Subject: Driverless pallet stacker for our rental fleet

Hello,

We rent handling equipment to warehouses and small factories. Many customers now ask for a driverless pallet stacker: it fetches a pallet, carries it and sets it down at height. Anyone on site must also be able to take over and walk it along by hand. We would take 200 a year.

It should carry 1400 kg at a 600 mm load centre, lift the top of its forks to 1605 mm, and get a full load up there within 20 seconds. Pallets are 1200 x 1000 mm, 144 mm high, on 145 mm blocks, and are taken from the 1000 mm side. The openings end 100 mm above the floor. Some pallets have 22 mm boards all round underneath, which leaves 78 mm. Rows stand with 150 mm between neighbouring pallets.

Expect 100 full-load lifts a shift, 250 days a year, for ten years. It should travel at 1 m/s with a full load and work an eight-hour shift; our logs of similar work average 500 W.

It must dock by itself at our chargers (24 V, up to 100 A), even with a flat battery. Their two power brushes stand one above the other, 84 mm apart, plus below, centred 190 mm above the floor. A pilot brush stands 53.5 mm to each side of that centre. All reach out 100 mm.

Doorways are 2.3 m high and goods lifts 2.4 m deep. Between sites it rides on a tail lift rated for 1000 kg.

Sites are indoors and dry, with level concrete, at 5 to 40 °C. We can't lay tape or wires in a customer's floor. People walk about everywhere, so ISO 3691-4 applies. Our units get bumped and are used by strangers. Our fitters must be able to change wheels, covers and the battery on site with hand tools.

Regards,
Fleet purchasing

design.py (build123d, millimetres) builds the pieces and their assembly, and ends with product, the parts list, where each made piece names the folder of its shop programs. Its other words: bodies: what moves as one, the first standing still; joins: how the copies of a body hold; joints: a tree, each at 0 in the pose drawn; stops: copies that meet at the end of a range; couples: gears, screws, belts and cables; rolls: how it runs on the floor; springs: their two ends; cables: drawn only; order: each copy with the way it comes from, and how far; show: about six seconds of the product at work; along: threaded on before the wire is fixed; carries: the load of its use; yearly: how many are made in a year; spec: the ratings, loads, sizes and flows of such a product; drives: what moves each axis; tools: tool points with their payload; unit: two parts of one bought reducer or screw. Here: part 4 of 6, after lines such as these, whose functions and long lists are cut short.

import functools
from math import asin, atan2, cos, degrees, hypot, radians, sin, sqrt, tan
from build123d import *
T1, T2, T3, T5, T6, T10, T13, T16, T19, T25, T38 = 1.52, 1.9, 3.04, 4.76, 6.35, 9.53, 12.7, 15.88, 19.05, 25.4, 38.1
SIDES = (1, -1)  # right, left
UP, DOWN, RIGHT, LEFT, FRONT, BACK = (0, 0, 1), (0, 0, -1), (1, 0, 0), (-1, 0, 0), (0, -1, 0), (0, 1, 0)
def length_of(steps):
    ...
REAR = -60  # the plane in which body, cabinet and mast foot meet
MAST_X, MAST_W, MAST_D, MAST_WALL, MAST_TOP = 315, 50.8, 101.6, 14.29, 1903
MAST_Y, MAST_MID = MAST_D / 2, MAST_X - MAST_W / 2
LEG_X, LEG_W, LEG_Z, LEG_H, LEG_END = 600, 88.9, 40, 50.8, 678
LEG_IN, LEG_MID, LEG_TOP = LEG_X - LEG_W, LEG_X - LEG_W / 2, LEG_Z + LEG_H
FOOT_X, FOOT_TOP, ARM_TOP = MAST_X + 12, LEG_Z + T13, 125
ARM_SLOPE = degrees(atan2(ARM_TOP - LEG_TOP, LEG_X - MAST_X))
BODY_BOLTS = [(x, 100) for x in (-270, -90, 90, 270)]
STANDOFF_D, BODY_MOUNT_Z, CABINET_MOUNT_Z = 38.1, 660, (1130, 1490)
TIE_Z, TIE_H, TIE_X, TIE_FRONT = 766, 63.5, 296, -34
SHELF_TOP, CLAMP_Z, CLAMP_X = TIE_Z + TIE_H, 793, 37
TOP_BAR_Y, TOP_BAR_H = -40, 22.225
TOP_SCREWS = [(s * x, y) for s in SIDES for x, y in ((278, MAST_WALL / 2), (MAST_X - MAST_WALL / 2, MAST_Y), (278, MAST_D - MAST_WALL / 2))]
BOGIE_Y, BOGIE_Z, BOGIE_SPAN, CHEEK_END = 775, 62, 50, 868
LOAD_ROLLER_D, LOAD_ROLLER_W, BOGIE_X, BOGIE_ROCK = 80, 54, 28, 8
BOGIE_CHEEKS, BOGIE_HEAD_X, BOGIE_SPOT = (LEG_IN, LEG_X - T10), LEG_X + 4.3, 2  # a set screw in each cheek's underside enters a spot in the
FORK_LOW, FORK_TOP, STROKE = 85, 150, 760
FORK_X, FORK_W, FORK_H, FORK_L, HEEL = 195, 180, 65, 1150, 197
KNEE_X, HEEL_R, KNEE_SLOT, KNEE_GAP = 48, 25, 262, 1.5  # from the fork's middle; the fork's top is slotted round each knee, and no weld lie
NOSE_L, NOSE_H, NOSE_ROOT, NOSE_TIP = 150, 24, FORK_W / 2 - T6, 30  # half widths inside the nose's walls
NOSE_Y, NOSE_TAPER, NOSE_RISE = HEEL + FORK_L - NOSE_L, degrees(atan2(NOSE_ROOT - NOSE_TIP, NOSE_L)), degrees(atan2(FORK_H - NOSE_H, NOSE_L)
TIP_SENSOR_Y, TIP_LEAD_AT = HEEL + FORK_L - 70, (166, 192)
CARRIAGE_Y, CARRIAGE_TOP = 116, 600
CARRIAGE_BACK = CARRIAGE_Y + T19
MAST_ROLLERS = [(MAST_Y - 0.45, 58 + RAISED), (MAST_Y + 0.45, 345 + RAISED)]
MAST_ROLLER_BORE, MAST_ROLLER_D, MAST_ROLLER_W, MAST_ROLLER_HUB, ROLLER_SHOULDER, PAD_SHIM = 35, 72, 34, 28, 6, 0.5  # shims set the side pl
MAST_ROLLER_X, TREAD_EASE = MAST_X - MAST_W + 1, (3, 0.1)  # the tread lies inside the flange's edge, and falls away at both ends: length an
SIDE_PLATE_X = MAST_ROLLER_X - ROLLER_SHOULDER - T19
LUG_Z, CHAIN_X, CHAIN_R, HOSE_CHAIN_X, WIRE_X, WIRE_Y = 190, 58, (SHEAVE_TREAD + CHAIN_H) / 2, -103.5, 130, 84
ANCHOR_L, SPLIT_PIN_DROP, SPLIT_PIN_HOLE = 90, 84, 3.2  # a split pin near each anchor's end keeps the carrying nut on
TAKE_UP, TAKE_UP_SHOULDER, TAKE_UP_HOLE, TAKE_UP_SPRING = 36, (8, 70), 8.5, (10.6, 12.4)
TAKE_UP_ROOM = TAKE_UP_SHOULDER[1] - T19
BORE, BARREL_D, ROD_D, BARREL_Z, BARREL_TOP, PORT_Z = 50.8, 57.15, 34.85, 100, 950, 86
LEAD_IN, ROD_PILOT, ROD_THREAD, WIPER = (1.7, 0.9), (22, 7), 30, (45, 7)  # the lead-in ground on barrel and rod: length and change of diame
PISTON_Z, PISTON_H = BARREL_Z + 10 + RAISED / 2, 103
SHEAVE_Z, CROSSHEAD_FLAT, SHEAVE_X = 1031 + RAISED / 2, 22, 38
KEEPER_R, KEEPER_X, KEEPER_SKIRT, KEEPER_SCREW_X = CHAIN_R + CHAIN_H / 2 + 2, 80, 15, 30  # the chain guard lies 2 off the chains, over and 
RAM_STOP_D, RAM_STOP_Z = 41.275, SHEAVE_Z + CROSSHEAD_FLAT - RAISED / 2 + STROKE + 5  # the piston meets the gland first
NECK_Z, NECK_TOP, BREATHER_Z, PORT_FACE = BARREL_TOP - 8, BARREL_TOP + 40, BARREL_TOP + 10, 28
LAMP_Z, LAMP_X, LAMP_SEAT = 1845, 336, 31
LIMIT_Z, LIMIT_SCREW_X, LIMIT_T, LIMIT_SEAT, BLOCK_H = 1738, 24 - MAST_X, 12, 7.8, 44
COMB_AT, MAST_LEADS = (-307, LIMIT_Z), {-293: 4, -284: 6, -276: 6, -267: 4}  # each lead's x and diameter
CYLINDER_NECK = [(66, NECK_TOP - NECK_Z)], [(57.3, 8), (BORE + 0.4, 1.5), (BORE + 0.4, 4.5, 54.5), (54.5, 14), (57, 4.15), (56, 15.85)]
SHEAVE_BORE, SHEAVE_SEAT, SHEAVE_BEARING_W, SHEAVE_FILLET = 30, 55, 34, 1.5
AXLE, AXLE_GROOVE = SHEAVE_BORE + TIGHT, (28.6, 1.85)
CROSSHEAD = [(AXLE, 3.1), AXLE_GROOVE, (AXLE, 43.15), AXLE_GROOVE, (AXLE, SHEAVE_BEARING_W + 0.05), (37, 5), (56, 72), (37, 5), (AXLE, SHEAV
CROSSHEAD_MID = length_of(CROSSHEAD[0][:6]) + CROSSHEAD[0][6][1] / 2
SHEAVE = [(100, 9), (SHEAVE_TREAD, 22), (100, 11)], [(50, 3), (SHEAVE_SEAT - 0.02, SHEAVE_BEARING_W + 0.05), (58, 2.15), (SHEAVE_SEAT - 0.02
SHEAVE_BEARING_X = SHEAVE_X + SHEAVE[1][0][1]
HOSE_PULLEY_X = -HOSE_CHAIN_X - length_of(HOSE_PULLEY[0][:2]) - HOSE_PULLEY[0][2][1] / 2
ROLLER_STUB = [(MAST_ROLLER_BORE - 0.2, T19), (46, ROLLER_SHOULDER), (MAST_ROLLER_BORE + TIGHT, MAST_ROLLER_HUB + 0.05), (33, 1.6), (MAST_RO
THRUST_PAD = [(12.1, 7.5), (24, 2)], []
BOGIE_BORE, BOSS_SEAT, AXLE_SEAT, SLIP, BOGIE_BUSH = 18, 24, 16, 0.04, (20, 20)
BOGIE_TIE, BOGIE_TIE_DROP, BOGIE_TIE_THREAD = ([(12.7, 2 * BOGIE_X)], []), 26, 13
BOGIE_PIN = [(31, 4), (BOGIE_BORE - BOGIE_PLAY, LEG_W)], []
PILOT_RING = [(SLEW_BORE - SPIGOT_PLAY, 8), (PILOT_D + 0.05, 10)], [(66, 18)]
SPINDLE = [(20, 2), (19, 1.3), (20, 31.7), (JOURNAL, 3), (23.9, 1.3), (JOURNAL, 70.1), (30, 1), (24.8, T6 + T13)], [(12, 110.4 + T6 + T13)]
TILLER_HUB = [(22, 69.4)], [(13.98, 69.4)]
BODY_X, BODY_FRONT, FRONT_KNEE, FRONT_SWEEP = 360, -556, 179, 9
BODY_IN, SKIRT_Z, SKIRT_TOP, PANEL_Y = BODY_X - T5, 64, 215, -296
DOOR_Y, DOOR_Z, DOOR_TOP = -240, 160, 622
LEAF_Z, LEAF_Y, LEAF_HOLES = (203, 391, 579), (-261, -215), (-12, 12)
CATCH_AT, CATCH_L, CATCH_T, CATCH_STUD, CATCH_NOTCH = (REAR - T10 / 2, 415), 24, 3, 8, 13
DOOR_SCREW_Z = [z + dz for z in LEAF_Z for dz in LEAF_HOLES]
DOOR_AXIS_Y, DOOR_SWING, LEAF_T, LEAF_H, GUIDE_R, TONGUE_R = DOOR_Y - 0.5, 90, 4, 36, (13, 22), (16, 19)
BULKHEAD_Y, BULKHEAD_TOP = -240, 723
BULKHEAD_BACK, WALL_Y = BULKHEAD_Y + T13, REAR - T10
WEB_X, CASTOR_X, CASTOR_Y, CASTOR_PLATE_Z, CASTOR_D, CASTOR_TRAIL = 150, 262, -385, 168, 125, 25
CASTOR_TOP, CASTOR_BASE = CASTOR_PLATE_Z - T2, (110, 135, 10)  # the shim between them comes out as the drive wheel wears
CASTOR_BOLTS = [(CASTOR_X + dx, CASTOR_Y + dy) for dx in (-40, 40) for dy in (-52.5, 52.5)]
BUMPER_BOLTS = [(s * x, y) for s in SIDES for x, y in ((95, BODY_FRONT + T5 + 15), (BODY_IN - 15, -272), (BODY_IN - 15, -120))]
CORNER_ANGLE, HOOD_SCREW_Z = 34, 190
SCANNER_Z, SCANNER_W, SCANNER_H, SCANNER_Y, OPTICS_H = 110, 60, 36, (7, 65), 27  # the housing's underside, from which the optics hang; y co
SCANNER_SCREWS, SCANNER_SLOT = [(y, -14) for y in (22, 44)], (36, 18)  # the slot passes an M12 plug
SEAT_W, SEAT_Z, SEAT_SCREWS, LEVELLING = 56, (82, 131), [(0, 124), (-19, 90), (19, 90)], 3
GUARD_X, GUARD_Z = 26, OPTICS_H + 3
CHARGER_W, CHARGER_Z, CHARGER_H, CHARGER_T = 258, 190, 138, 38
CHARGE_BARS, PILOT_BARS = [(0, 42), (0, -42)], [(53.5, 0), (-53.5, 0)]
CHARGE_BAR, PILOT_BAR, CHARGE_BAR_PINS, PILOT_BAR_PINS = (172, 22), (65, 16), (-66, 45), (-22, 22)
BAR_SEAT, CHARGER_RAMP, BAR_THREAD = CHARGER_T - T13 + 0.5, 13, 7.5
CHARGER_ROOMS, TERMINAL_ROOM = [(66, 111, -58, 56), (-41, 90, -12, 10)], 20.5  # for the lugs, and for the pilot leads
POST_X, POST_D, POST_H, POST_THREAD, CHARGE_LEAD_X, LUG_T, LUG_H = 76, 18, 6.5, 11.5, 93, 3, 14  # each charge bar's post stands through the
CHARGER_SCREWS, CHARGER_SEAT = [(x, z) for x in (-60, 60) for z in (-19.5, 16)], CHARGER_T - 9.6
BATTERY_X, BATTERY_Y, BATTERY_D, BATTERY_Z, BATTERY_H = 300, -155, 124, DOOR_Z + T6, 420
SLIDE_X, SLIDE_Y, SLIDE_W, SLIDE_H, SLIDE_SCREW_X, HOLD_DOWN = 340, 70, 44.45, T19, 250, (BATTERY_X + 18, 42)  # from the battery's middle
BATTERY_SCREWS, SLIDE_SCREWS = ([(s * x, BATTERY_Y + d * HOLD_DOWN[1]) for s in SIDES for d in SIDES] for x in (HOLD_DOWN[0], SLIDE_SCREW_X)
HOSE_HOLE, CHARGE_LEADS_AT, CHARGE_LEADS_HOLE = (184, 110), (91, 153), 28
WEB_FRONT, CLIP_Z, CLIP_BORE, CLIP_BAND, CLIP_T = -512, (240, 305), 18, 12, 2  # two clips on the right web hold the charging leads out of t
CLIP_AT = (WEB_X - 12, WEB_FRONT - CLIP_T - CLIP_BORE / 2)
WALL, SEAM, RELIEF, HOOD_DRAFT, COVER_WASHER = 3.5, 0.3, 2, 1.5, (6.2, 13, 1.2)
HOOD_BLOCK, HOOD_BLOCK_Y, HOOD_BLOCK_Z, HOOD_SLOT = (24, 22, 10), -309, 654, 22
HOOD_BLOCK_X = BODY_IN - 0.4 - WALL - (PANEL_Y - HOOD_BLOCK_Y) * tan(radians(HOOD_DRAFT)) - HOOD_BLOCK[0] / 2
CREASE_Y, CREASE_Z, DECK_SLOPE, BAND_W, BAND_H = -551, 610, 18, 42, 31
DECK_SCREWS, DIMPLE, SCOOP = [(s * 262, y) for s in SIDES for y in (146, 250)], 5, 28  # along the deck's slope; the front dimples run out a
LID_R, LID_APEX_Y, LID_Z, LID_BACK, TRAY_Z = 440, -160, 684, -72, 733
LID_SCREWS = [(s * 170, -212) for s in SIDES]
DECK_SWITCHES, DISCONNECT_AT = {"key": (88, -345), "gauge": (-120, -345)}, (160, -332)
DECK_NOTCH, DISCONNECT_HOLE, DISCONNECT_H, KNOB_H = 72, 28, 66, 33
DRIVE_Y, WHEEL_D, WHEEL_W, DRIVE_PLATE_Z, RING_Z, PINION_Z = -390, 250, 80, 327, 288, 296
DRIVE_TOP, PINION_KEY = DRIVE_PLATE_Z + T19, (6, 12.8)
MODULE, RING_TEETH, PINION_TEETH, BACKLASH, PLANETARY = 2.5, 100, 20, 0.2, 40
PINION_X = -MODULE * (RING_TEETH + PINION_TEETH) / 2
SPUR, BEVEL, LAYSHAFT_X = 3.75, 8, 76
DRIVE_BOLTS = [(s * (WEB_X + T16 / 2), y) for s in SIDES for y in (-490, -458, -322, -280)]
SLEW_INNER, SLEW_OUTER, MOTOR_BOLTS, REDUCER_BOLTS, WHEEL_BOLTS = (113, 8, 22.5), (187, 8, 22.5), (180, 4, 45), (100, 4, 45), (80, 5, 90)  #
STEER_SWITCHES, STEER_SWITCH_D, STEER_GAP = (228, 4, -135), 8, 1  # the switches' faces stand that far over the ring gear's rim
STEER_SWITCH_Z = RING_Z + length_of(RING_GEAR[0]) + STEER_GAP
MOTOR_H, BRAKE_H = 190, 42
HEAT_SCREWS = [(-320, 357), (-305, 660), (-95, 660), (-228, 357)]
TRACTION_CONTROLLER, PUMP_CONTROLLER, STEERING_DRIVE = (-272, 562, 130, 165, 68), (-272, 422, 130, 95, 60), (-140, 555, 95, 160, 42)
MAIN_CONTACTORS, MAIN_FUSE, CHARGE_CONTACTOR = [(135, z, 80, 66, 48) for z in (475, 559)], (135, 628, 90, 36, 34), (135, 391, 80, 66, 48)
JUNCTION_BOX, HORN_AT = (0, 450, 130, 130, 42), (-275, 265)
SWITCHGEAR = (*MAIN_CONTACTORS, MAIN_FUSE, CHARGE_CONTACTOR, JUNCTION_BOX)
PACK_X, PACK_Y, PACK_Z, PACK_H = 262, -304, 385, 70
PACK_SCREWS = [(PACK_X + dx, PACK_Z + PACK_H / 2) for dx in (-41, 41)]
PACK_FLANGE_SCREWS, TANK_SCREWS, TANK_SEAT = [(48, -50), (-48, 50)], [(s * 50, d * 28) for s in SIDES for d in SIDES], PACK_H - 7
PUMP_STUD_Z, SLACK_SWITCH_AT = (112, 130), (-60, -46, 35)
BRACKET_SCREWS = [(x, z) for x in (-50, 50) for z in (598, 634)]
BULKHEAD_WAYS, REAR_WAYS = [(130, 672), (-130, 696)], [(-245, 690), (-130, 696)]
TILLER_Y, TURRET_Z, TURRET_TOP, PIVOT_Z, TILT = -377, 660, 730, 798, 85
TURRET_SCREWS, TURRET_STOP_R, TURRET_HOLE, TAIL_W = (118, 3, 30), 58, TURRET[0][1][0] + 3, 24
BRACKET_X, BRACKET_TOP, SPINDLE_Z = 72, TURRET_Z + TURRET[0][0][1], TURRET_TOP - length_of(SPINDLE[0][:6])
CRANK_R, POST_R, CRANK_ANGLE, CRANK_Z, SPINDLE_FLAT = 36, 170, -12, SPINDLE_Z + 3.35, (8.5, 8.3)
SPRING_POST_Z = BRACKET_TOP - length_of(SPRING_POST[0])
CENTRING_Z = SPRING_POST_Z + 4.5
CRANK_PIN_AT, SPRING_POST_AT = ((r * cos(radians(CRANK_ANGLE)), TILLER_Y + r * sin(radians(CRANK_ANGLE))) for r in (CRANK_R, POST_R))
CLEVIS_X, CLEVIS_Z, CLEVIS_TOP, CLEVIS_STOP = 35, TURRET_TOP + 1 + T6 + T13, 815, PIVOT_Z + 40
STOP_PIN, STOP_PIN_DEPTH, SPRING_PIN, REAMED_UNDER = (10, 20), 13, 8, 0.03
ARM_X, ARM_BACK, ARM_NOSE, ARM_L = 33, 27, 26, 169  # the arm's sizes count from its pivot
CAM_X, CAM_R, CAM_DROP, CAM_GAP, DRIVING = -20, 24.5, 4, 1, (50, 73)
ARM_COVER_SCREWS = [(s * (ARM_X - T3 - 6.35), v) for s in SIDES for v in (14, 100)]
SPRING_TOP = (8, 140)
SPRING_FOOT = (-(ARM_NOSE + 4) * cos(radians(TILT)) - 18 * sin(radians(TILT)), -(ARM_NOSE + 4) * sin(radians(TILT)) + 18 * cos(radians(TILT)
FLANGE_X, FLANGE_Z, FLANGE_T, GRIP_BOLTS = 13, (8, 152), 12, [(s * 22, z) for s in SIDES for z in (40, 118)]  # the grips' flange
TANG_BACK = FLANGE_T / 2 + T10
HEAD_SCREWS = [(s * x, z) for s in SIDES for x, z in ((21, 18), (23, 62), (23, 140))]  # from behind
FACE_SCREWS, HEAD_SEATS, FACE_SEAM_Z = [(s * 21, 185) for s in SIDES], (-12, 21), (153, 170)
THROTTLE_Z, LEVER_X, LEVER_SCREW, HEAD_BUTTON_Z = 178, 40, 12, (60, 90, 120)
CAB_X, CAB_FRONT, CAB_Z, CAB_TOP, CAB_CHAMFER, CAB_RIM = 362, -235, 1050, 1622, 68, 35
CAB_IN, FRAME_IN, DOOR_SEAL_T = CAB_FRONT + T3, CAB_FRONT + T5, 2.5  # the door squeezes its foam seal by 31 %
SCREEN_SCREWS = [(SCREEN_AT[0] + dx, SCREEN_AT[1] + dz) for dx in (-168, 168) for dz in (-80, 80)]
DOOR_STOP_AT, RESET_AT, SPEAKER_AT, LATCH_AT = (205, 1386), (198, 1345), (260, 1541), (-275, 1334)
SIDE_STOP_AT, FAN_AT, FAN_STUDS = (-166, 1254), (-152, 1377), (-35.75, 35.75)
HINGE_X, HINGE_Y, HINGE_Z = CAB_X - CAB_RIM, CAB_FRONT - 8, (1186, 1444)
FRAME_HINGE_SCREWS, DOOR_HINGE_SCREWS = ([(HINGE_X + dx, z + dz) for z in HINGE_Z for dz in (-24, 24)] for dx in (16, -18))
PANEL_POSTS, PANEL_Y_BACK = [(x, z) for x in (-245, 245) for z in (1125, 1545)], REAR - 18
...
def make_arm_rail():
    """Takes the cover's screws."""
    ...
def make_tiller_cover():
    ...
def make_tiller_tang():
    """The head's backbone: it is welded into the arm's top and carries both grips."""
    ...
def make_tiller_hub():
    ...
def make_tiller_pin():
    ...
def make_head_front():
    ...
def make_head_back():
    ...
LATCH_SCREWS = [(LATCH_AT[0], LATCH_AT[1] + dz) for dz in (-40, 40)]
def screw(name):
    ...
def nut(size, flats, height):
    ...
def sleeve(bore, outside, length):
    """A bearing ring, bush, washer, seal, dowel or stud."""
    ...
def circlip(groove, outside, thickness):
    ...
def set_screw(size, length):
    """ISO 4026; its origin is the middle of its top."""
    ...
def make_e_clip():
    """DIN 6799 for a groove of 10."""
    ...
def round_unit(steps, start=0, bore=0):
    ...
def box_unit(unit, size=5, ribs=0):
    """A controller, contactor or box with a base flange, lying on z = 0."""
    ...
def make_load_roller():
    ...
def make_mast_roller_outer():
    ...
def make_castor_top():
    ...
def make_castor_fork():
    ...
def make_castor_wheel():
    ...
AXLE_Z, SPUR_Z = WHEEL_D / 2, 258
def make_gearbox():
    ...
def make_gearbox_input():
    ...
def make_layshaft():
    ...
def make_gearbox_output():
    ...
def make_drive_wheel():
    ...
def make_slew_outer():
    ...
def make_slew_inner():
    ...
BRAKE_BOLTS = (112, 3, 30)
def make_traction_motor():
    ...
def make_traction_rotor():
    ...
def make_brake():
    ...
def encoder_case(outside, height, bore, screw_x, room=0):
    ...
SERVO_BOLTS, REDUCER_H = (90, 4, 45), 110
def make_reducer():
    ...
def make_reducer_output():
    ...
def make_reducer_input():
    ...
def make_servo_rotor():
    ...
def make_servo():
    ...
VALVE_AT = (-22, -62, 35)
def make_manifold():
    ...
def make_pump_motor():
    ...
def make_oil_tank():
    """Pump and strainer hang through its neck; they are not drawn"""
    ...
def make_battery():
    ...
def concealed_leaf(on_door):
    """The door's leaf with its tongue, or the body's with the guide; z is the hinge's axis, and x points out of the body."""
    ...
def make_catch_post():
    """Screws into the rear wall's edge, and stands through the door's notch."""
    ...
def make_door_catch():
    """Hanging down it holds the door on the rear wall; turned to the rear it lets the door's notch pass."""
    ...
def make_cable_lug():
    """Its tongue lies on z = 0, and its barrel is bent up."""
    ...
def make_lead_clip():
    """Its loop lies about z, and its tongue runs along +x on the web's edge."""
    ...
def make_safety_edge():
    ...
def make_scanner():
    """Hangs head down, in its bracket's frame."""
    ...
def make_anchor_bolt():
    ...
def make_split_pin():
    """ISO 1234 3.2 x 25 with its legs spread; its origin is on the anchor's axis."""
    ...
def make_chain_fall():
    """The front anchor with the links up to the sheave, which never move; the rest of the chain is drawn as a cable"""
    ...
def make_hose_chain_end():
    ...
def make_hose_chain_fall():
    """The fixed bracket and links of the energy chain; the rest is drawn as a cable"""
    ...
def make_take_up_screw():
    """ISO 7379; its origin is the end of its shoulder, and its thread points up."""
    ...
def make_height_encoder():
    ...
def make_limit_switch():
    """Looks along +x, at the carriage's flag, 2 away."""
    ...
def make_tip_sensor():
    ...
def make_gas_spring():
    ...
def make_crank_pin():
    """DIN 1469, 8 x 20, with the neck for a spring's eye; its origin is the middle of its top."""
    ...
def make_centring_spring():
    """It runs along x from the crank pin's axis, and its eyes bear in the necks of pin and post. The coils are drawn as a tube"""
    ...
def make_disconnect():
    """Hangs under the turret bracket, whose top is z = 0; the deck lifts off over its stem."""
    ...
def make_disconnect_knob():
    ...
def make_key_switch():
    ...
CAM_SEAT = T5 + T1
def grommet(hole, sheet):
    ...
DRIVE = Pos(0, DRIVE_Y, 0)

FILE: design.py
STEER_MOTOR = Pos(PINION_X, DRIVE_Y, DRIVE_TOP)
PACK = Pos(PACK_X, PACK_Y, PACK_Z)
CHARGER = across(BODY_FRONT) * Pos(0, CHARGER_Z)
DOOR = across(CAB_FRONT)
HEAT_FACE = BULKHEAD_Y - T6
THROTTLE = TILLER_HEAD * Pos(0, 0, THROTTLE_Z)
ROLLERS = [(s * LEG_MID, BOGIE_Y + d * BOGIE_SPAN, LOAD_ROLLER_D / 2) for s in SIDES for d in (-1, 1)]
STUBS = [(s, y, z) for s in SIDES for y, z in MAST_ROLLERS]
ANCHORS = [(s * CHAIN_X, MAST_Y - CHAIN_R, SHELF_TOP + 25.5) for s in SIDES] + [(s * CHAIN_X, MAST_Y + CHAIN_R, LUG_Z + 35) for s in SIDES]
ANCHOR_PLATES = [SHELF_TOP] * 2 + [LUG_Z + T19] * 2
HOSE_CHAIN_ENDS = [(HOSE_CHAIN_X, MAST_Y - CHAIN_R, SHELF_TOP), (HOSE_CHAIN_X, MAST_Y + CHAIN_R, LUG_Z + T19)]
LAMPS = [Pos(s * LAMP_X, MAST_Y, LAMP_Z) * Rot(0, 0, 90 - 90 * s) for s in SIDES] + [Pos(*FRONT_LAMP_AT, HEAD_BASE_TOP - T5 - LAMP_SEAT) * Rot(0, 0, -90)]
TAKE_UP_SEAT = Pos(*HOSE_CHAIN_ENDS[0]) * level(-TAKE_UP_SHOULDER[1])
SCANNERS = [corner(s, 0, SCANNER_Z) * Rot(90, 0, 0) for s in SIDES]
CARTONS = [(CARTON_AT[0] - CARTON[0] * (i + 0.5), CARTON_AT[1] + CARTON[1] * (j + 0.5), FORK_TOP + 44 + CARTON[2] * k) for k in range(3) for j in range(4) for i in range(3)]
FAN_SCREWS = [(s, FAN_AT[0] - d, FAN_AT[1] + d) for s in SIDES for d in FAN_STUDS]
BAR_PINS = [(x + dx, y) for bars, pins in ((CHARGE_BARS, CHARGE_BAR_PINS), (PILOT_BARS, PILOT_BAR_PINS)) for x, y in bars for dx in pins]
LUGS = [CHARGER * Pos(POST_X, y, BAR_SEAT - POST_H) * Rot(180, 0, 0) for _, y in CHARGE_BARS]
DISCONNECT_SEAT = Pos(*DISCONNECT_AT, BRACKET_TOP)
COVER_SEATS = [DECK * Pos(x, y, BAND_H - DIMPLE) for x, y in DECK_SCREWS] + [Pos(x, y, TRAY_Z) for x, y in LID_SCREWS]
HOOD_BLOCKS = [Pos(s * HOOD_BLOCK_X, HOOD_BLOCK_Y, HOOD_BLOCK_Z) * Rot(0, 0, -s * HOOD_DRAFT) for s in SIDES]


def sideways(side, x, y, z):
    """A place at x on that side, its z axis pointing outward."""
    return aim((side * x, y, z), (side, 0, 0))


def on_front(y, points):
    return [aim((x, y, z), FRONT) for x, z in points]


def on_back(y, points):
    return [aim((x, y, z), BACK) for x, z in points]


def on_top(z, points):
    return [Pos(x, y, z) for x, y in points]


def beneath(z, points):
    return [aim((x, y, z), DOWN) for x, y in points]


def hung(y, unit):
    return across(y) * Pos(*unit[:2])

# Each kind of screw: its standard size and its places, heads along +z
SCREWS = {
    "Mount bolt, thread lock": ("ISO4762 M12x25", on_front(WALL_Y, BODY_BOLTS + [(s * MAST_MID, BODY_MOUNT_Z) for s in SIDES]) + on_front(REAR - T3, [(s * MAST_MID, z) for s in SIDES for z in CABINET_MOUNT_Z])),
    "Top plate screw": ("ISO10642 M8x35", on_top(MAST_TOP + T16 + T6, TOP_SCREWS)),
    "Clamp screw, thread lock": ("ISO4762 M8x100", on_front(TIE_FRONT, [(s * CLAMP_X, CLAMP_Z) for s in SIDES])),
    "Crosshead screw, thread lock": ("ISO4762 M16x50", [Pos(0, MAST_Y, SHEAVE_Z + CROSSHEAD_FLAT - 17)]),
    "Bogie screw, thread lock": ("ISO10642 M6x16", [aim((s * LEG_MID + d * (BOGIE_X + T6), BOGIE_Y, BOGIE_Z - BOGIE_TIE_DROP), (d, 0, 0)) for s in SIDES for d in SIDES]),
    "Chain guard screw, thread lock": ("ISO4762 M6x50", on_top(SHEAVE_Z + KEEPER_R + T3, [(s * KEEPER_SCREW_X, MAST_Y) for s in SIDES])),
    "Hose chain screw": ("ISO4762 M6x30", beneath(LUG_Z, [HOSE_CHAIN_ENDS[1][:2]])),
    "Height encoder screw, thread lock": ("ISO4762 M5x12", on_top(FOOT_TOP + 4, ENCODER_SCREWS)),
    "Limit switch screw": ("ISO4762 M4x14", on_back(MAST_D + LIMIT_SEAT, [(LIMIT_SCREW_X, LIMIT_Z + dz) for dz in (-16, 16)])),
    "Cable comb screw": ("ISO4762 M4x18", on_front(-12, [COMB_AT])),
    "Tip sensor screw": ("ISO10642 M4x12", on_top(FORK_TOP, [(s * FORK_X + dx, TIP_SENSOR_Y) for s in SIDES for dx in (-12, 12)])),
    "Carriage box screw": ("ISO7380 M4x12", on_back(CARRIAGE_BACK + 4, ears(CARRIAGE_BOX)[::3])),
    "Castor screw, thread lock": ("ISO4762 M8x20", beneath(CASTOR_TOP - 8, [(s * x, y) for s in SIDES for x, y in CASTOR_BOLTS])),
    "Wheel bolt, thread lock": ("ISO4762 M10x30", [DRIVE * Pos(0, 0, AXLE_Z) * lengthwise(0) * aim((x, y, 8), DOWN) for x, y in ring(*WHEEL_BOLTS)]),
    "Ring gear screw, thread lock": ("ISO4762 M8x40", on_top(RING_Z + 28, ring(*SLEW_OUTER, (0, DRIVE_Y)))),
    "Slewing screw, thread lock": ("ISO4762 M8x30", on_top(DRIVE_TOP - 9, ring(*SLEW_INNER, (0, DRIVE_Y)))),
    "Reducer screw": ("ISO10642 M6x30", beneath(DRIVE_PLATE_Z, ring(*REDUCER_BOLTS, (PINION_X, DRIVE_Y)))),
    "End screw, thread lock": ("ISO7380 M6x16", beneath(PINION_Z - 3, [(PINION_X, DRIVE_Y)])),
    "Drive plate screw": ("ISO4762 M8x35", on_top(DRIVE_TOP, DRIVE_BOLTS)),
    "Motor screw": ("ISO4762 M8x30", on_top(DRIVE_TOP + 12, ring(*MOTOR_BOLTS, (0, DRIVE_Y)))),
    "Brake screw": ("ISO4762 M6x50", on_top(DRIVE_TOP + MOTOR_H + BRAKE_H, ring(*BRAKE_BOLTS, (0, DRIVE_Y)))),
    "Encoder screw": ("ISO4762 M4x25", on_top(DRIVE_TOP + MOTOR_H + BRAKE_H + 18, [(s * 24, DRIVE_Y) for s in SIDES])),
    "Servo screw": ("ISO4762 M5x20", on_top(DRIVE_TOP + REDUCER_H + 10, ring(*SERVO_BOLTS, (PINION_X, DRIVE_Y)))),
    "Pack screw": ("ISO10642 M10x30", on_back(BULKHEAD_BACK, PACK_SCREWS)),
    "Pack flange screw, thread lock": ("ISO4762 M6x16", [PACK * place for place in on_top(PACK_H + 5, PACK_FLANGE_SCREWS)]),
    "Tank screw": ("ISO4762 M6x70", [PACK * place for place in on_top(TANK_SEAT, TANK_SCREWS)]),
    "Heat plate screw": ("ISO7380 M6x16", on_front(HEAT_FACE, HEAT_SCREWS)),
    "Controller screw, thread lock": ("ISO4762 M5x10", on_front(HEAT_FACE - 4, [p for unit in (TRACTION_CONTROLLER, PUMP_CONTROLLER, STEERING_DRIVE) for p in ears(unit)])),
    "Switchgear screw, thread lock": ("ISO4762 M5x12", on_front(BULKHEAD_Y - 4, [p for unit in SWITCHGEAR for p in ears(unit)[::3]])),
    "Turret bracket screw": ("ISO4762 M8x20", on_front(BULKHEAD_Y - T10, BRACKET_SCREWS)),
    "Slide screw, nylon patch": ("ISO10642 M6x16", on_top(BATTERY_Z, SLIDE_SCREWS)),
    "Battery screw, thread lock": ("ISO4762 M8x25", on_top(BATTERY_Z + 6, BATTERY_SCREWS)),
    "Bumper screw": ("ISO7380 M6x16", beneath(SKIRT_Z - T6, BUMPER_BOLTS)),
    "Scanner bracket screw, thread lock": ("ISO7380 M5x12", [corner(s, -T3) * Pos(x, z) for s in SIDES for x, z in SEAT_SCREWS]),
    "Scanner screw, thread lock": ("ISO7380 M4x8", [place * sideways(s, SCANNER_W / 2 + T3, *at) for place in SCANNERS for s in SIDES for at in SCANNER_SCREWS]),
    "Lead clip screw, thread lock": ("ISO7380 M5x10", on_front(WEB_FRONT - CLIP_T, [(WEB_X + T16 / 2, z) for z in CLIP_Z])),
    "Bar screw": ("ISO4762 M5x12", [CHARGER * aim((x, y, TERMINAL_ROOM - 0.5), DOWN) for x, y in BAR_PINS]),
    "Lug screw": ("ISO4762 M8x14", [place * level(LUG_T + 2) for place in LUGS]),
    "Charger screw, thread lock": ("ISO4762 M5x35", [CHARGER * Pos(x, y, CHARGER_SEAT + 1) for x, y in CHARGER_SCREWS]),
    "Hood screw, nylon patch": ("ISO7380 M5x12", [corner(s, 0, HOOD_SCREW_Z) for s in SIDES]),  # seats on the skirt, and its end pegs the hood; thread lock would crack ABS
    "Hood block screw, nylon patch": ("ISO7380 M5x16", [place * level(HOOD_BLOCK[2]) for place in HOOD_BLOCKS]),
    "Cover screw": ("ISO7380 M6x12", [place * level(COVER_WASHER[2]) for place in COVER_SEATS]),
    "Leaf screw, thread lock": ("ISO7380 M4x10", [sideways(s, BODY_X, y, z) for s in SIDES for y in LEAF_Y for z in DOOR_SCREW_Z]),
    "Turret screw": ("ISO4762 M6x40", on_top(TURRET_TOP - 7, ring(*TURRET_SCREWS, (0, TILLER_Y)))),
    "Angle sensor screw": ("ISO4762 M4x35", beneath(TURRET_Z - 26, [(x, TILLER_Y + y) for x, y in SENSOR_SCREWS])),
    "Tiller cover screw, thread lock": ("ISO7380 M4x8", [ARM_COVER * Pos(x, v, T2) for x, v in ARM_COVER_SCREWS]),
    "Grip screw, thread lock": ("ISO4762 M6x20", [TILLER_HEAD * place for place in on_front(-FLANGE_T / 2, GRIP_BOLTS)]),
    "Tiller head screw": ("TAPPING 4.2x38", [TILLER_HEAD * place for place in on_back(HEAD_SEATS[1], HEAD_SCREWS) + on_front(HEAD_SEATS[0], FACE_SCREWS)]),
    "Cabinet screw, thread lock": ("ISO7380 M4x8", on_back(REAR, CAB_TABS)),
    "Hinge screw, thread lock": ("ISO7380 M5x8", on_back(CAB_IN, DOOR_HINGE_SCREWS)),
    "Frame hinge screw, thread lock": ("ISO7380 M5x10", on_back(FRAME_IN, FRAME_HINGE_SCREWS)),
    "Door fitting screw": ("ISO7380 M3x8", on_back(CAB_IN, SCREEN_SCREWS + LATCH_SCREWS)),
    "Cam screw, thread lock": ("ISO7380 M4x8", on_back(CAB_FRONT + CAM_SEAT + T3, [LATCH_AT])),
    "Panel screw, thread lock": ("ISO7380 M5x12", on_front(PANEL_FACE, PANEL_POSTS)),
    "Rail screw, thread lock": ("ISO7380 M4x8", on_front(PANEL_FACE - 1, [(x, z) for x in RAIL_X for z in RAIL_Z]) + on_front(PANEL_FACE - 4, ears(COMPUTER))),
    "Board screw, thread lock": ("ISO7380 M3x8", on_front(PANEL_Y_BACK - BOARD_POST - BOARD[2], [(BOARD_AT[0] + x, BOARD_AT[1] + z) for x, z in BOARD_HOLES])),
    "Lamp bracket screw, thread lock": ("ISO7380 M6x12", [sideways(s, MAST_X + T3, MAST_Y + dy, LAMP_Z + 3) for s in SIDES for dy in (-12, 12)]),
    "Head base screw, thread lock": ("ISO7380 M6x16", beneath(HEAD_BASE_TOP - T5, DOME_BASE_SCREWS)),
    "Camera screw": ("ISO7380 M4x8", [sideways(-1, CAMERA[0] / 2 + T3, *at) for at in CAMERA_PIVOTS] + on_top(HEAD_BASE_TOP + T3, CAMERA_FOOT_SCREWS)),
    "Lidar screw, thread lock": ("ISO4762 M5x12", beneath(LIDAR_Z - T5, LIDAR_SCREWS) + on_top(LIDAR_Z, LIDAR_POSTS)),
    "Head shell screw, thread lock": ("ISO7380 M4x8", [sideways(s, DOME_X, *DOME_SCREW) for s in SIDES]),
}


def screws(name):
    size, places = SCREWS[name]
    return [place * screw(size) for place in places]


def several(piece, places):
    return [place * piece for place in places]


if __name__ == "__main__":
    bogie_bearings = [aim((x + s * 13, y, z), (s, 0, 0)) for x, y, z in ROLLERS for s in SIDES]
    sheave_bearings = [sideways(s, SHEAVE_BEARING_X, MAST_Y, SHEAVE_Z) for s in SIDES]
    mast_rollers = [sideways(s, MAST_ROLLER_X, y, z) for s, y, z in STUBS]
    stub_ends = [place * level(length_of(ROLLER_STUB[0][2:])) for place in mast_rollers]
    turret_bearings = on_top(TURRET_Z, [(0, TILLER_Y)]) + on_top(TURRET_TOP - 12, [(0, TILLER_Y)])
    castors = on_top(0, [(s * CASTOR_X, CASTOR_Y) for s in SIDES])
    hinges = [DOOR * Pos(HINGE_X, z) for z in HINGE_Z]
    concealed_hinges = [Pos(s * BODY_X, DOOR_AXIS_Y) * level(z, s) for s in SIDES for z in LEAF_Z]
    side_stops = [sideways(s, CAB_X, *SIDE_STOP_AT) for s in SIDES]
    clocked = Rot(0, 0, CRANK_ANGLE)
    head_buttons = [TILLER_HEAD * aim((0, 29, z), BACK) for z in HEAD_BUTTON_Z]
    lever_screws = [THROTTLE * aim((s * (LEVER_X + LEVER_SCREW), 11, 0), BACK) for s in SIDES]
    spring_lean = degrees(atan2(SPRING_TOP[0] - SPRING_FOOT[0], SPRING_TOP[1] - SPRING_FOOT[1]))
    assembly = Compound(children=[
        level(FOOT_TOP - T25) * make_foot_plate(),  # Foot plate-1
        *several(make_arm_floor(), [level(LEG_Z, s, T13) for s in SIDES]),  # Arm floor
        across(REAR + T19) * make_foot_beam(),  # Foot beam-1
        Pos(MAST_X, MAST_Y, FOOT_TOP) * make_right_upright(),  # Right upright-1
        Pos(-MAST_X, MAST_Y, FOOT_TOP) * Rot(0, 0, 180) * make_left_upright(),  # Left upright-1
        *several(make_arm_web(), [lengthwise(MAST_X - T16, s, T16) for s in SIDES]),  # Arm web
        *several(make_leg(), [Pos(s * LEG_MID, LEG_END, LEG_Z + LEG_H / 2) * across(0) for s in SIDES]),  # Leg
        *several(make_arm_plate(), [across(MAST_D), Pos(0, MAST_D - T19, 0) * Rot(0, 0, 180) * across(0)]),  # Arm plate
        *several(make_arm_cover(), [Pos(s * MAST_X, (MAST_D + REAR) / 2, ARM_TOP) * Rot(0, 0, 90 - 90 * s) * Rot(0, ARM_SLOPE, 0) for s in SIDES]),  # Arm cover
        *several(make_foot_gusset(), [lengthwise(MAST_X, s, T10) for s in SIDES]),  # Foot gusset
        *several(make_leg_cheek(), [lengthwise(x, s, T10) for s in SIDES for x in BOGIE_CHEEKS]),  # Leg cheek
        *several(make_leg_nose(), on_top(LEG_TOP - T25, [(s * LEG_MID, CHEEK_END) for s in SIDES])),  # Leg nose
        *several(make_leg_bridge(), on_top(LEG_TOP - T6, [(s * LEG_MID, BOGIE_Y) for s in SIDES])),  # Leg bridge
        *several(make_standoff(), on_front(0, [(s * MAST_MID, z) for z in (BODY_MOUNT_Z, *CABINET_MOUNT_Z) for s in SIDES])),  # Standoff
        level(TIE_Z) * make_cross_tie(),  # Cross tie-1
        level(SHELF_TOP - T19) * make_anchor_shelf(),  # Anchor shelf-1
        Pos(0, MAST_Y, CLAMP_Z - T16 / 2) * make_cylinder_saddle(),  # Cylinder saddle-1
        Pos(0, MAST_Y, CLAMP_Z - T16 / 2) * make_cylinder_clamp(),  # Cylinder clamp-1
        level(MAST_TOP) * make_top_plate(),  # Top plate-1
        *several(make_top_pad(), [Pos(s * MAST_X, MAST_Y, MAST_TOP + T16) * Rot(0, 0, 90 - 90 * s) for s in SIDES]),  # Top pad
        Pos(0, TOP_BAR_Y + T19 / 2, MAST_TOP - TOP_BAR_H / 2) * make_top_bar(),  # Top bar-1
        Pos(0, MAST_Y, RAM_STOP_Z) * make_ram_stop(),  # Ram stop-1
        *several(make_bogie_plate(), [Pos(s * LEG_MID, BOGIE_Y, BOGIE_Z) * Rot(0, 0, 90 - 90 * d) * lengthwise(BOGIE_X) for s in SIDES for d in SIDES]),  # Bogie plate
        *several(make_bogie_tie(), [aim((s * LEG_MID - BOGIE_X, BOGIE_Y, BOGIE_Z - BOGIE_TIE_DROP), RIGHT) for s in SIDES]),  # Bogie tie
        *several(make_bogie_boss(), [aim((s * LEG_MID - BOGIE_X - T6, BOGIE_Y, BOGIE_Z), RIGHT) for s in SIDES]),  # Bogie boss
        *several(sleeve(BOGIE_BORE, *BOGIE_BUSH), [aim((s * LEG_MID + d * (BOGIE_X + T6 - BOGIE_BUSH[1]), BOGIE_Y, BOGIE_Z), (d, 0, 0)) for s in SIDES for d in SIDES]),  # Bogie bush
        *several(make_roller_axle(), [aim((x - BOGIE_X - T6, y, z), RIGHT) for x, y, z in ROLLERS]),  # Roller axle
        *several(make_load_roller(), [aim(at, RIGHT) for at in ROLLERS]),  # Load roller
        *several(sleeve(20, 28.6, 14), bogie_bearings),  # Roller bearing inner
        *several(sleeve(28.8, 47, 14), bogie_bearings),  # Roller bearing outer
        *several(make_bogie_pin(), [Pos(s * BOGIE_HEAD_X, BOGIE_Y, BOGIE_Z) * Rot(0, 0, -90 * s) * across(0) for s in SIDES]),  # Bogie pin
        *several(set_screw(5, 20), beneath(BOGIE_Z - BOGIE_PIN[0][1][0] / 2 + BOGIE_SPOT - 20, [(s * (x + T10 / 2), BOGIE_Y) for s in SIDES for x in BOGIE_CHEEKS])),  # Bogie set screw, thread lock
        Pos(0, MAST_Y, FOOT_TOP - 10) * make_cylinder_base(),  # Cylinder base-1
        Pos(0, MAST_Y, BARREL_Z) * make_barrel(),  # Cylinder barrel-1
        Pos(0, MAST_Y, NECK_Z) * make_cylinder_neck(),  # Cylinder neck-1
        Pos(0, MAST_Y, NECK_TOP - 17) * make_gland(),  # Gland-1
        Pos(0, MAST_Y, NECK_TOP + 5) * sleeve(ROD_D, *WIPER),  # Wiper-1
        aim((0, MAST_Y - CYLINDER_NECK[0][0][0] / 2, BREATHER_Z), FRONT) * round_unit(((5, 5), (8, 6)), -5),  # Breather-1
        aim((0, MAST_Y - PORT_FACE + 12, PORT_Z), FRONT) * round_unit(((13.157, 12), (21, 22), (15, 8)), 0, 6),  # Hose-burst valve-1
        Pos(0, MAST_Y, PISTON_Z) * make_piston(),  # Piston-1
        Pos(0, MAST_Y, PISTON_Z + 5.5) * sleeve(BORE - 8.6, BORE + 0.6, 10),  # Piston seal-1
        Pos(0, MAST_Y, PISTON_Z + 22.1) * circlip(BORE - 3, BORE - 0.06, 14.8),  # Guide ring-1
        Pos(0, MAST_Y, PISTON_Z + PISTON_H) * make_piston_rod(),  # Piston rod-1
        Pos(0, MAST_Y, SHEAVE_Z) * lengthwise(0) * make_crosshead(),  # Crosshead-1
        *several(make_sheave(), [sideways(s, SHEAVE_X, MAST_Y, SHEAVE_Z) for s in SIDES]),  # Sheave
        *several(sleeve(SHEAVE_BORE, 42, SHEAVE_BEARING_W), sheave_bearings),  # Sheave bearing inner
        *several(sleeve(42.2, SHEAVE_SEAT, SHEAVE_BEARING_W), sheave_bearings),  # Sheave bearing outer
        *several(circlip(50, SHEAVE[1][2][0], 2), [place * level(SHEAVE_BEARING_W + 0.1) for place in sheave_bearings]),  # Sheave circlip
        *several(circlip(AXLE_GROOVE[0], 36, 1.5), [*(place * level(SHEAVE_BEARING_W + 0.1) for place in sheave_bearings), sideways(-1, CROSSHEAD_MID - length_of(CROSSHEAD[0][:2]) + 0.05, MAST_Y, SHEAVE_Z)]),  # Crosshead circlip
        sideways(-1, HOSE_PULLEY_X, MAST_Y, SHEAVE_Z) * make_hose_pulley(),  # Hose pulley-1
        *several(sleeve(6.4, 12, KEEPER_R - CROSSHEAD_FLAT), on_top(SHEAVE_Z + CROSSHEAD_FLAT, [(s * KEEPER_SCREW_X, MAST_Y) for s in SIDES])),  # Chain guard spacer
        Pos(0, MAST_Y, SHEAVE_Z) * lengthwise(0) * make_chain_guard(),  # Chain guard-1
        *several(make_anchor_bolt(), [Pos(*at) for at in ANCHORS[2:]]),  # Chain anchor
        *several(nut(14, 21, 12.8), [Pos(x, y, z + dz) for (x, y, _), z in zip(ANCHORS, ANCHOR_PLATES) for dz in (0, -T19 - 12.8)]),  # Anchor nut
        *several(make_chain_fall(), [Pos(*at) for at in ANCHORS[:2]]),  # Lift chain
        *several(make_split_pin(), [Pos(x, y, z - SPLIT_PIN_DROP) for x, y, z in ANCHORS]),  # Anchor split pin
        Pos(*HOSE_CHAIN_ENDS[1]) * make_hose_chain_end(),  # Energy chain end-1
        Pos(*HOSE_CHAIN_ENDS[0]) * make_hose_chain_fall(),  # Energy chain-1
        Pos(*HOSE_CHAIN_ENDS[0]) * make_take_up_screw(),  # Take-up screw, thread lock-1
        TAKE_UP_SEAT * sleeve(8.1, 10, TAKE_UP_ROOM - TAKE_UP),  # Take-up spacer-1
        TAKE_UP_SEAT * sleeve(*TAKE_UP_SPRING, TAKE_UP_ROOM),  # Take-up spring-1
        Pos(WIRE_X, ENCODER_SCREWS[0][1], FOOT_TOP) * make_height_encoder(),  # Height encoder-1
        Pos(LIMIT_SCREW_X, MAST_D, LIMIT_Z) * Rot(-90, 0, 0) * make_limit_switch(),  # Limit switch-1
        level(COMB_AT[1]) * make_cable_comb(),  # Cable comb-1
        across(CARRIAGE_BACK) * make_carriage_plate(),  # Carriage plate-1
        *several(make_carriage_side(), [lengthwise(SIDE_PLATE_X, s, T19) for s in SIDES]),  # Carriage side
        *several(make_carriage_end(), [lengthwise(MAST_X - T13, s, T13) for s in SIDES]),  # Carriage end
        lengthwise(SIDE_PLATE_X + T19, -1, T6) * make_limit_flag(),  # Limit flag-1
        level(LUG_Z) * make_chain_lug(),  # Chain lug-1
        *several(make_fork_knee(), [lengthwise(s * FORK_X + d * KNEE_X - T38 / 2) for s in SIDES for d in SIDES]),  # Fork knee
        *several(make_fork(), [Pos(s * FORK_X, 0, FORK_TOP) * across(0) for s in SIDES]),  # Fork
        *several(make_nose_wall(), [Pos(s * FORK_X + d * NOSE_ROOT, NOSE_Y, FORK_TOP) * Rot(0, 0, d * NOSE_TAPER) * lengthwise(0, d, T6) for s in SIDES for d in SIDES]),  # Nose wall
        *several(make_nose_skid(), [Pos(s * FORK_X, NOSE_Y, FORK_TOP - FORK_H) * Rot(NOSE_RISE, 0, 0) for s in SIDES]),  # Nose skid
        *several(make_roller_stub(), [sideways(s, SIDE_PLATE_X, y, z) for s, y, z in STUBS]),  # Roller stub
        *several(sleeve(MAST_ROLLER_BORE, 52, MAST_ROLLER_HUB), mast_rollers),  # Mast roller inner
        *several(make_mast_roller_outer(), mast_rollers),  # Mast roller outer
        *several(circlip(ROLLER_STUB[0][3][0], 41, 1.5), [place * level(MAST_ROLLER_HUB + 0.1) for place in mast_rollers]),  # Stub circlip
        *several(sleeve(13, 19, PAD_SHIM), stub_ends),  # Pad shim
        *several(make_thrust_pad(), [place * level(PAD_SHIM - THRUST_PAD[0][0][1]) for place in stub_ends]),  # Thrust pad
        *several(make_tip_sensor(), on_top(FORK_TOP - T6, [(s * FORK_X, TIP_SENSOR_Y) for s in SIDES])),  # Tip sensor
        *several(grommet(16, T6), beneath(FORK_TOP, [(s * FORK_X, TIP_LEAD_AT[0]) for s in SIDES])),  # Fork grommet
        aim((PALLET_SWITCH_AT[0], CARRIAGE_Y + 1, PALLET_SWITCH_AT[1]), BACK) * round_unit(((18, T19 - 1), (26, 6), (18, 24))),  # Pallet switch-1
        Pos(CARRIAGE_BOX[0], CARRIAGE_BACK, CARRIAGE_BOX[1]) * Rot(-90, 0, 0) * box_unit(CARRIAGE_BOX, 4),  # Carriage box-1
        Pos(0, 0, 0) * make_skirt(),  # Skirt-1
        across(BULKHEAD_BACK) * make_bulkhead(),  # Bulkhead-1

        across(REAR) * make_rear_wall(),  # Rear wall-1
        level(DOOR_Z - T13) * make_battery_floor(),  # Battery floor-1
        *several(make_web(), [lengthwise(WEB_X, s, T16) for s in SIDES]),  # Web
        *several(make_castor_plate(), [level(CASTOR_PLATE_Z, s, T10) for s in SIDES]),  # Castor plate
        *several(make_hood_lug(), [level(HOOD_BLOCK_Z - T6, s, T6) for s in SIDES]),  # Hood lug
        *several(grommet(40, T13), on_front(BULKHEAD_BACK, BULKHEAD_WAYS)),  # Bulkhead grommet
        hung(BULKHEAD_BACK, HOSE_HOLE) * grommet(28, T13),  # Hose grommet-1
        *several(grommet(36, T10), on_front(REAR, REAR_WAYS)),  # Rear wall grommet
        aim((CHARGE_LEADS_AT[0], BODY_FRONT, CHARGE_LEADS_AT[1]), BACK) * grommet(CHARGE_LEADS_HOLE, T5),  # Skirt grommet-1
        *several(make_scanner_seat(), [corner(s, T10) for s in SIDES]),  # Scanner seat
        *several(make_lead_clip(), [Pos(*CLIP_AT, z) for z in CLIP_Z]),  # Lead clip
        *several(make_tab(), [Pos(x, y, SKIRT_Z) * Rot(0, 0, 0 if abs(x) < WEB_X else 90 * x / abs(x)) for x, y in BUMPER_BOLTS]),  # Weld tab
        *several(make_jacking_pad(), [level(SKIRT_Z, s, T13) for s in SIDES]),  # Jacking pad
        level(TRAY_Z - WALL - T6) * make_lid_bearer(),  # Lid bearer-1
        *several(make_deck_bearer(), [lengthwise(s * DECK_SCREWS[0][0]) for s in SIDES]),  # Deck bearer
        *several(make_battery_door(), [lengthwise(BODY_IN, s, T5) for s in SIDES]),  # Battery door
        *several(concealed_leaf(False), concealed_hinges),  # Guide leaf
        *several(concealed_leaf(True), concealed_hinges),  # Tongue leaf
        *several(make_catch_post(), [sideways(s, BODY_IN, *CATCH_AT) for s in SIDES]),  # Catch post
        *several(make_door_catch(), [Pos(0, *CATCH_AT) * lengthwise(BODY_X, s, CATCH_T) for s in SIDES]),  # Door catch
        Pos(0, 0, 0) * make_hood(),  # Hood-1
        *several(make_hood_block(), HOOD_BLOCKS),  # Hood block
        DECK * make_deck(),  # Deck-1
        Pos(0, 0, 0) * make_lid(),  # Battery lid-1
        *several(sleeve(*COVER_WASHER), COVER_SEATS),  # Cover washer
        level(SKIRT_Z - T6) * make_bumper_plate(),  # Bumper plate-1
        level(SKIRT_Z - T6) * make_safety_edge(),  # Safety edge-1
        *several(make_scanner_bracket(), SCANNERS),  # Scanner bracket
        *several(make_scanner_guard(), [place * level(GUARD_Z) for place in SCANNERS]),  # Scanner guard
        *several(make_scanner(), SCANNERS),  # Safety scanner
        CHARGER * make_charging_block(),  # Charging block-1
        *several(sleeve(5.3, 10, 1), [CHARGER * Pos(x, y, CHARGER_SEAT) for x, y in CHARGER_SCREWS]),  # Charger washer
        *several(make_charge_bar(), [CHARGER * Pos(x, y, BAR_SEAT) for x, y in CHARGE_BARS]),  # Charge bar
        *several(make_pilot_bar(), [CHARGER * Pos(x, y, BAR_SEAT) for x, y in PILOT_BARS]),  # Pilot bar
        *several(sleeve(5.3, 10, 0.5), [CHARGER * aim((x, y, TERMINAL_ROOM), DOWN) for x, y in BAR_PINS]),  # Bar spring washer
        *several(make_cable_lug(), LUGS),  # Cable lug
        *several(sleeve(8.4, 18, 2), [place * level(LUG_T) for place in LUGS]),  # Lug washer
        *several(make_castor_shim(), [place * level(CASTOR_TOP) for place in castors]),  # Castor shim
        *several(make_castor_top(), castors),  # Castor top
        *several(make_castor_fork(), castors),  # Castor fork
        *several(make_castor_wheel(), [place * aim((0, CASTOR_TRAIL, CASTOR_D / 2), RIGHT) for place in castors]),  # Castor wheel
        DRIVE * level(DRIVE_PLATE_Z) * make_drive_plate(),  # Drive plate-1
        DRIVE * level(DRIVE_PLATE_Z - PILOT_RING[0][0][1]) * make_pilot_ring(),  # Pilot ring-1
        DRIVE * level(DRIVE_PLATE_Z - 25) * make_slew_inner(),  # Slewing ring inner-1
        DRIVE * level(RING_Z + 12) * make_slew_outer(),  # Slewing ring outer-1
        DRIVE * level(RING_Z) * make_ring_gear(),  # Ring gear-1
        DRIVE * make_gearbox(),  # Gearbox-1
        DRIVE * make_gearbox_input(),  # Gearbox input-1
        DRIVE * Pos(LAYSHAFT_X, 0, 0) * make_layshaft(),  # Gearbox layshaft-1
        DRIVE * Pos(0, 0, AXLE_Z) * lengthwise(0) * make_gearbox_output(),  # Gearbox output-1
        DRIVE * Pos(0, 0, AXLE_Z) * lengthwise(0) * make_drive_wheel(),  # Drive wheel-1
        DRIVE * level(DRIVE_TOP) * make_traction_motor(),  # Traction motor-1
        DRIVE * level(DRIVE_TOP) * make_traction_rotor(),  # Traction rotor-1
        DRIVE * level(DRIVE_TOP + MOTOR_H) * make_brake(),  # Brake-1
        DRIVE * level(DRIVE_TOP + MOTOR_H + 0.2) * sleeve(20, 96, 11.6),  # Brake disc-1
        DRIVE * level(DRIVE_TOP + MOTOR_H + BRAKE_H) * encoder_case(60, 18, 30.2, 24),  # Traction encoder-1
        DRIVE * level(DRIVE_TOP + MOTOR_H + BRAKE_H + 1) * sleeve(10.04, 30, 14),  # Traction encoder disc-1
        STEER_MOTOR * make_reducer(),  # Steering reducer-1
        STEER_MOTOR * Rot(0, 0, 180 / PINION_TEETH) * make_reducer_output(),  # Reducer output-1
        STEER_MOTOR * make_reducer_input(),  # Reducer input-1
        STEER_MOTOR * level(REDUCER_H) * make_servo(),  # Steering servo-1
        STEER_MOTOR * level(REDUCER_H) * make_servo_rotor(),  # Servo rotor-1
        Pos(PINION_X, DRIVE_Y, PINION_Z) * Rot(0, 0, 180 / PINION_TEETH) * make_pinion(),  # Pinion-1
        Pos(PINION_X, DRIVE_Y, PINION_Z - 3) * sleeve(6.6, 30, 3),  # End washer-1
        *several(round_unit(((STEER_SWITCH_D, DRIVE_TOP - STEER_SWITCH_Z), (13, 4), (STEER_SWITCH_D, 22))), on_top(STEER_SWITCH_Z, ring(*STEER_SWITCHES, (0, DRIVE_Y))[:3])),  # Steering switch
        PACK * make_manifold(),  # Pump manifold-1
        PACK * level(PACK_H) * make_pump_motor(),  # Pump motor-1
        PACK * make_oil_tank(),  # Oil tank-1
        PACK * aim(VALVE_AT, FRONT) * round_unit(((20, 18), (26, 10), (38, 46)), -18),  # Lowering valve-1
        PACK * aim(SLACK_SWITCH_AT, LEFT) * round_unit(((13.157, 12), (24, 12), (20, 26)), -12),  # Slack chain switch-1
        across(BULKHEAD_Y) * make_heat_plate(),  # Heat plate-1
        hung(HEAT_FACE, TRACTION_CONTROLLER) * box_unit(TRACTION_CONTROLLER, 5, 6),  # Traction controller-1
        hung(HEAT_FACE, PUMP_CONTROLLER) * box_unit(PUMP_CONTROLLER, 5, 6),  # Pump controller-1
        hung(HEAT_FACE, STEERING_DRIVE) * box_unit(STEERING_DRIVE, 5, 4),  # Steering drive-1
        *several(box_unit(MAIN_CONTACTORS[0]), [hung(BULKHEAD_Y, unit) for unit in MAIN_CONTACTORS]),  # Main contactor
        hung(BULKHEAD_Y, CHARGE_CONTACTOR) * box_unit(CHARGE_CONTACTOR),  # Charge contactor-1
        hung(BULKHEAD_Y, MAIN_FUSE) * box_unit(MAIN_FUSE),  # Main fuse-1
        hung(BULKHEAD_Y, JUNCTION_BOX) * box_unit(JUNCTION_BOX),  # Junction box-1
        hung(BULKHEAD_Y, HORN_AT) * round_unit(((6, 9), (30, 14), (90, 16), (60, 8)), -9),  # Horn-1
        *several(make_battery_slide(), [Pos(0, BATTERY_Y - s * SLIDE_Y, DOOR_Z) * Rot(0, 0, 90 - 90 * s) for s in SIDES]),  # Battery slide
        *several(sleeve(8.4, 14, T6), on_top(DOOR_Z, BATTERY_SCREWS)),  # Battery spacer
        level(BATTERY_Z) * make_battery(),  # Battery-1
        DISCONNECT_SEAT * make_disconnect(),  # Emergency disconnect-1
        DISCONNECT_SEAT * level(KNOB_H) * make_disconnect_knob(),  # Disconnect knob-1
        on_plateau("key") * make_key_switch(),  # Key switch-1
        on_plateau("gauge") * round_unit(((22, 30), (44, 8), (38, 3)), -30),  # Battery gauge-1
        *several(nut(22, 27, 4), [DISCONNECT_SEAT, on_plateau("key", -WALL - 4), on_plateau("gauge", -WALL - 4), DOOR * Pos(*DOOR_STOP_AT, -T3 - 4), *(place * level(-T1 - 4) for place in side_stops)]),  # Panel nut
        lengthwise(0) * make_turret_bracket(),  # Turret bracket-1
        Pos(*SPRING_POST_AT, SPRING_POST_Z) * make_spring_post(),  # Spring post-1
        Pos(0, TILLER_Y, TURRET_Z) * make_turret(),  # Turret-1
        *several(sleeve(0, *STOP_PIN), on_top(TURRET_TOP - STOP_PIN_DEPTH, [(x, TILLER_Y + y) for x, y in TURRET_STOPS])),  # Turret stop pin
        *several(sleeve(25, 32, 12), turret_bearings),  # Turret bearing inner
        *several(sleeve(32.2, 47, 12), turret_bearings),  # Turret bearing outer
        Pos(0, TILLER_Y, SPINDLE_Z) * clocked * make_spindle(),  # Tiller spindle-1
        Pos(0, TILLER_Y, TURRET_Z - 1.35) * circlip(23.9, 30, 1.2),  # Spindle circlip-1
        Pos(0, TILLER_Y, TURRET_Z - 26) * encoder_case(69, 26, 30.2, SENSOR_SCREWS[0][0], 6),  # Tiller angle sensor-1
        Pos(0, TILLER_Y, TURRET_Z - 25) * sleeve(20.04, 30, 18),  # Angle sensor ring-1
        Pos(0, TILLER_Y, CRANK_Z) * clocked * make_centring_crank(),  # Centring crank-1
        Pos(0, TILLER_Y, CRANK_Z - 1.3) * circlip(SPINDLE[0][1][0], 23.5, 1.2),  # Crank circlip-1
        Pos(*CRANK_PIN_AT, CRANK_Z + T5) * make_crank_pin(),  # Crank pin-1
        Pos(*CRANK_PIN_AT, CENTRING_Z) * clocked * make_centring_spring(),  # Centring spring-1
        Pos(0, TILLER_Y, TURRET_TOP + 1) * make_swivel_plate(),  # Swivel plate-1
        Pos(0, TILLER_Y, TURRET_TOP + 1 + T6) * make_swivel_boss(),  # Swivel boss-1
        *several(make_clevis_cheek(), [ARM * lengthwise(CLEVIS_X, s, T10) for s in SIDES]),  # Clevis cheek
        across(TILLER_Y + ARM_BACK + T10) * make_clevis_back(),  # Clevis back-1
        aim((CAM_X, TILLER_Y + CAM_R + CAM_GAP, PIVOT_Z), BACK) * round_unit(((8, T10 + 1.5), (13, 4), (8, 6))),  # Tilt switch-1
        ARM * make_tiller_arm(),  # Tiller arm-1
        ARM * lengthwise(-TILLER_HUB[0][0][1] / 2) * make_tiller_hub(),  # Tiller hub-1
        ARM * lengthwise(CAM_X - T10 / 2) * make_tilt_cam(),  # Tilt cam-1
        *several(sleeve(12, 14, 15), [sideways(s, TILLER_HUB[0][0][1] / 2 - 15, TILLER_Y, PIVOT_Z) for s in SIDES]),  # Tiller bush
        aim((CLEVIS_X + T10 + 2.6, TILLER_Y, PIVOT_Z), LEFT) * make_tiller_pin(),  # Tiller pin-1
        Pos(-CLEVIS_X - T10 - 1.69, TILLER_Y, PIVOT_Z) * lengthwise(0) * make_e_clip(),  # Tiller circlip-1
        ARM * aim((-45, *SPRING_FOOT), RIGHT) * sleeve(0, SPRING_PIN, 90),  # Spring foot pin-1
        ARM * aim((-32.5, *SPRING_TOP), RIGHT) * sleeve(0, SPRING_PIN, 65),  # Spring top pin-1
        ARM * Pos(0, *SPRING_FOOT) * Rot(-spring_lean, 0, 0) * make_gas_spring(),  # Gas spring-1
        *several(sleeve(SPRING_PIN - 0.08, 12, 25), [ARM * sideways(s, 4, *at) for at in (SPRING_FOOT, SPRING_TOP) for s in SIDES]),  # Spring spacer
        *several(make_arm_rail(), [ARM_COVER * Pos(x, 0, -T6 / 2) for x, _ in ARM_COVER_SCREWS[::2]]),  # Arm rail
        ARM_COVER * make_tiller_cover(),  # Tiller cover-1
        TILLER_HEAD * across(TANG_BACK) * make_tiller_tang(),  # Tiller tang-1
        TILLER_HEAD * make_head_front(),  # Tiller head front-1
        TILLER_HEAD * make_head_back(),  # Tiller head back-1
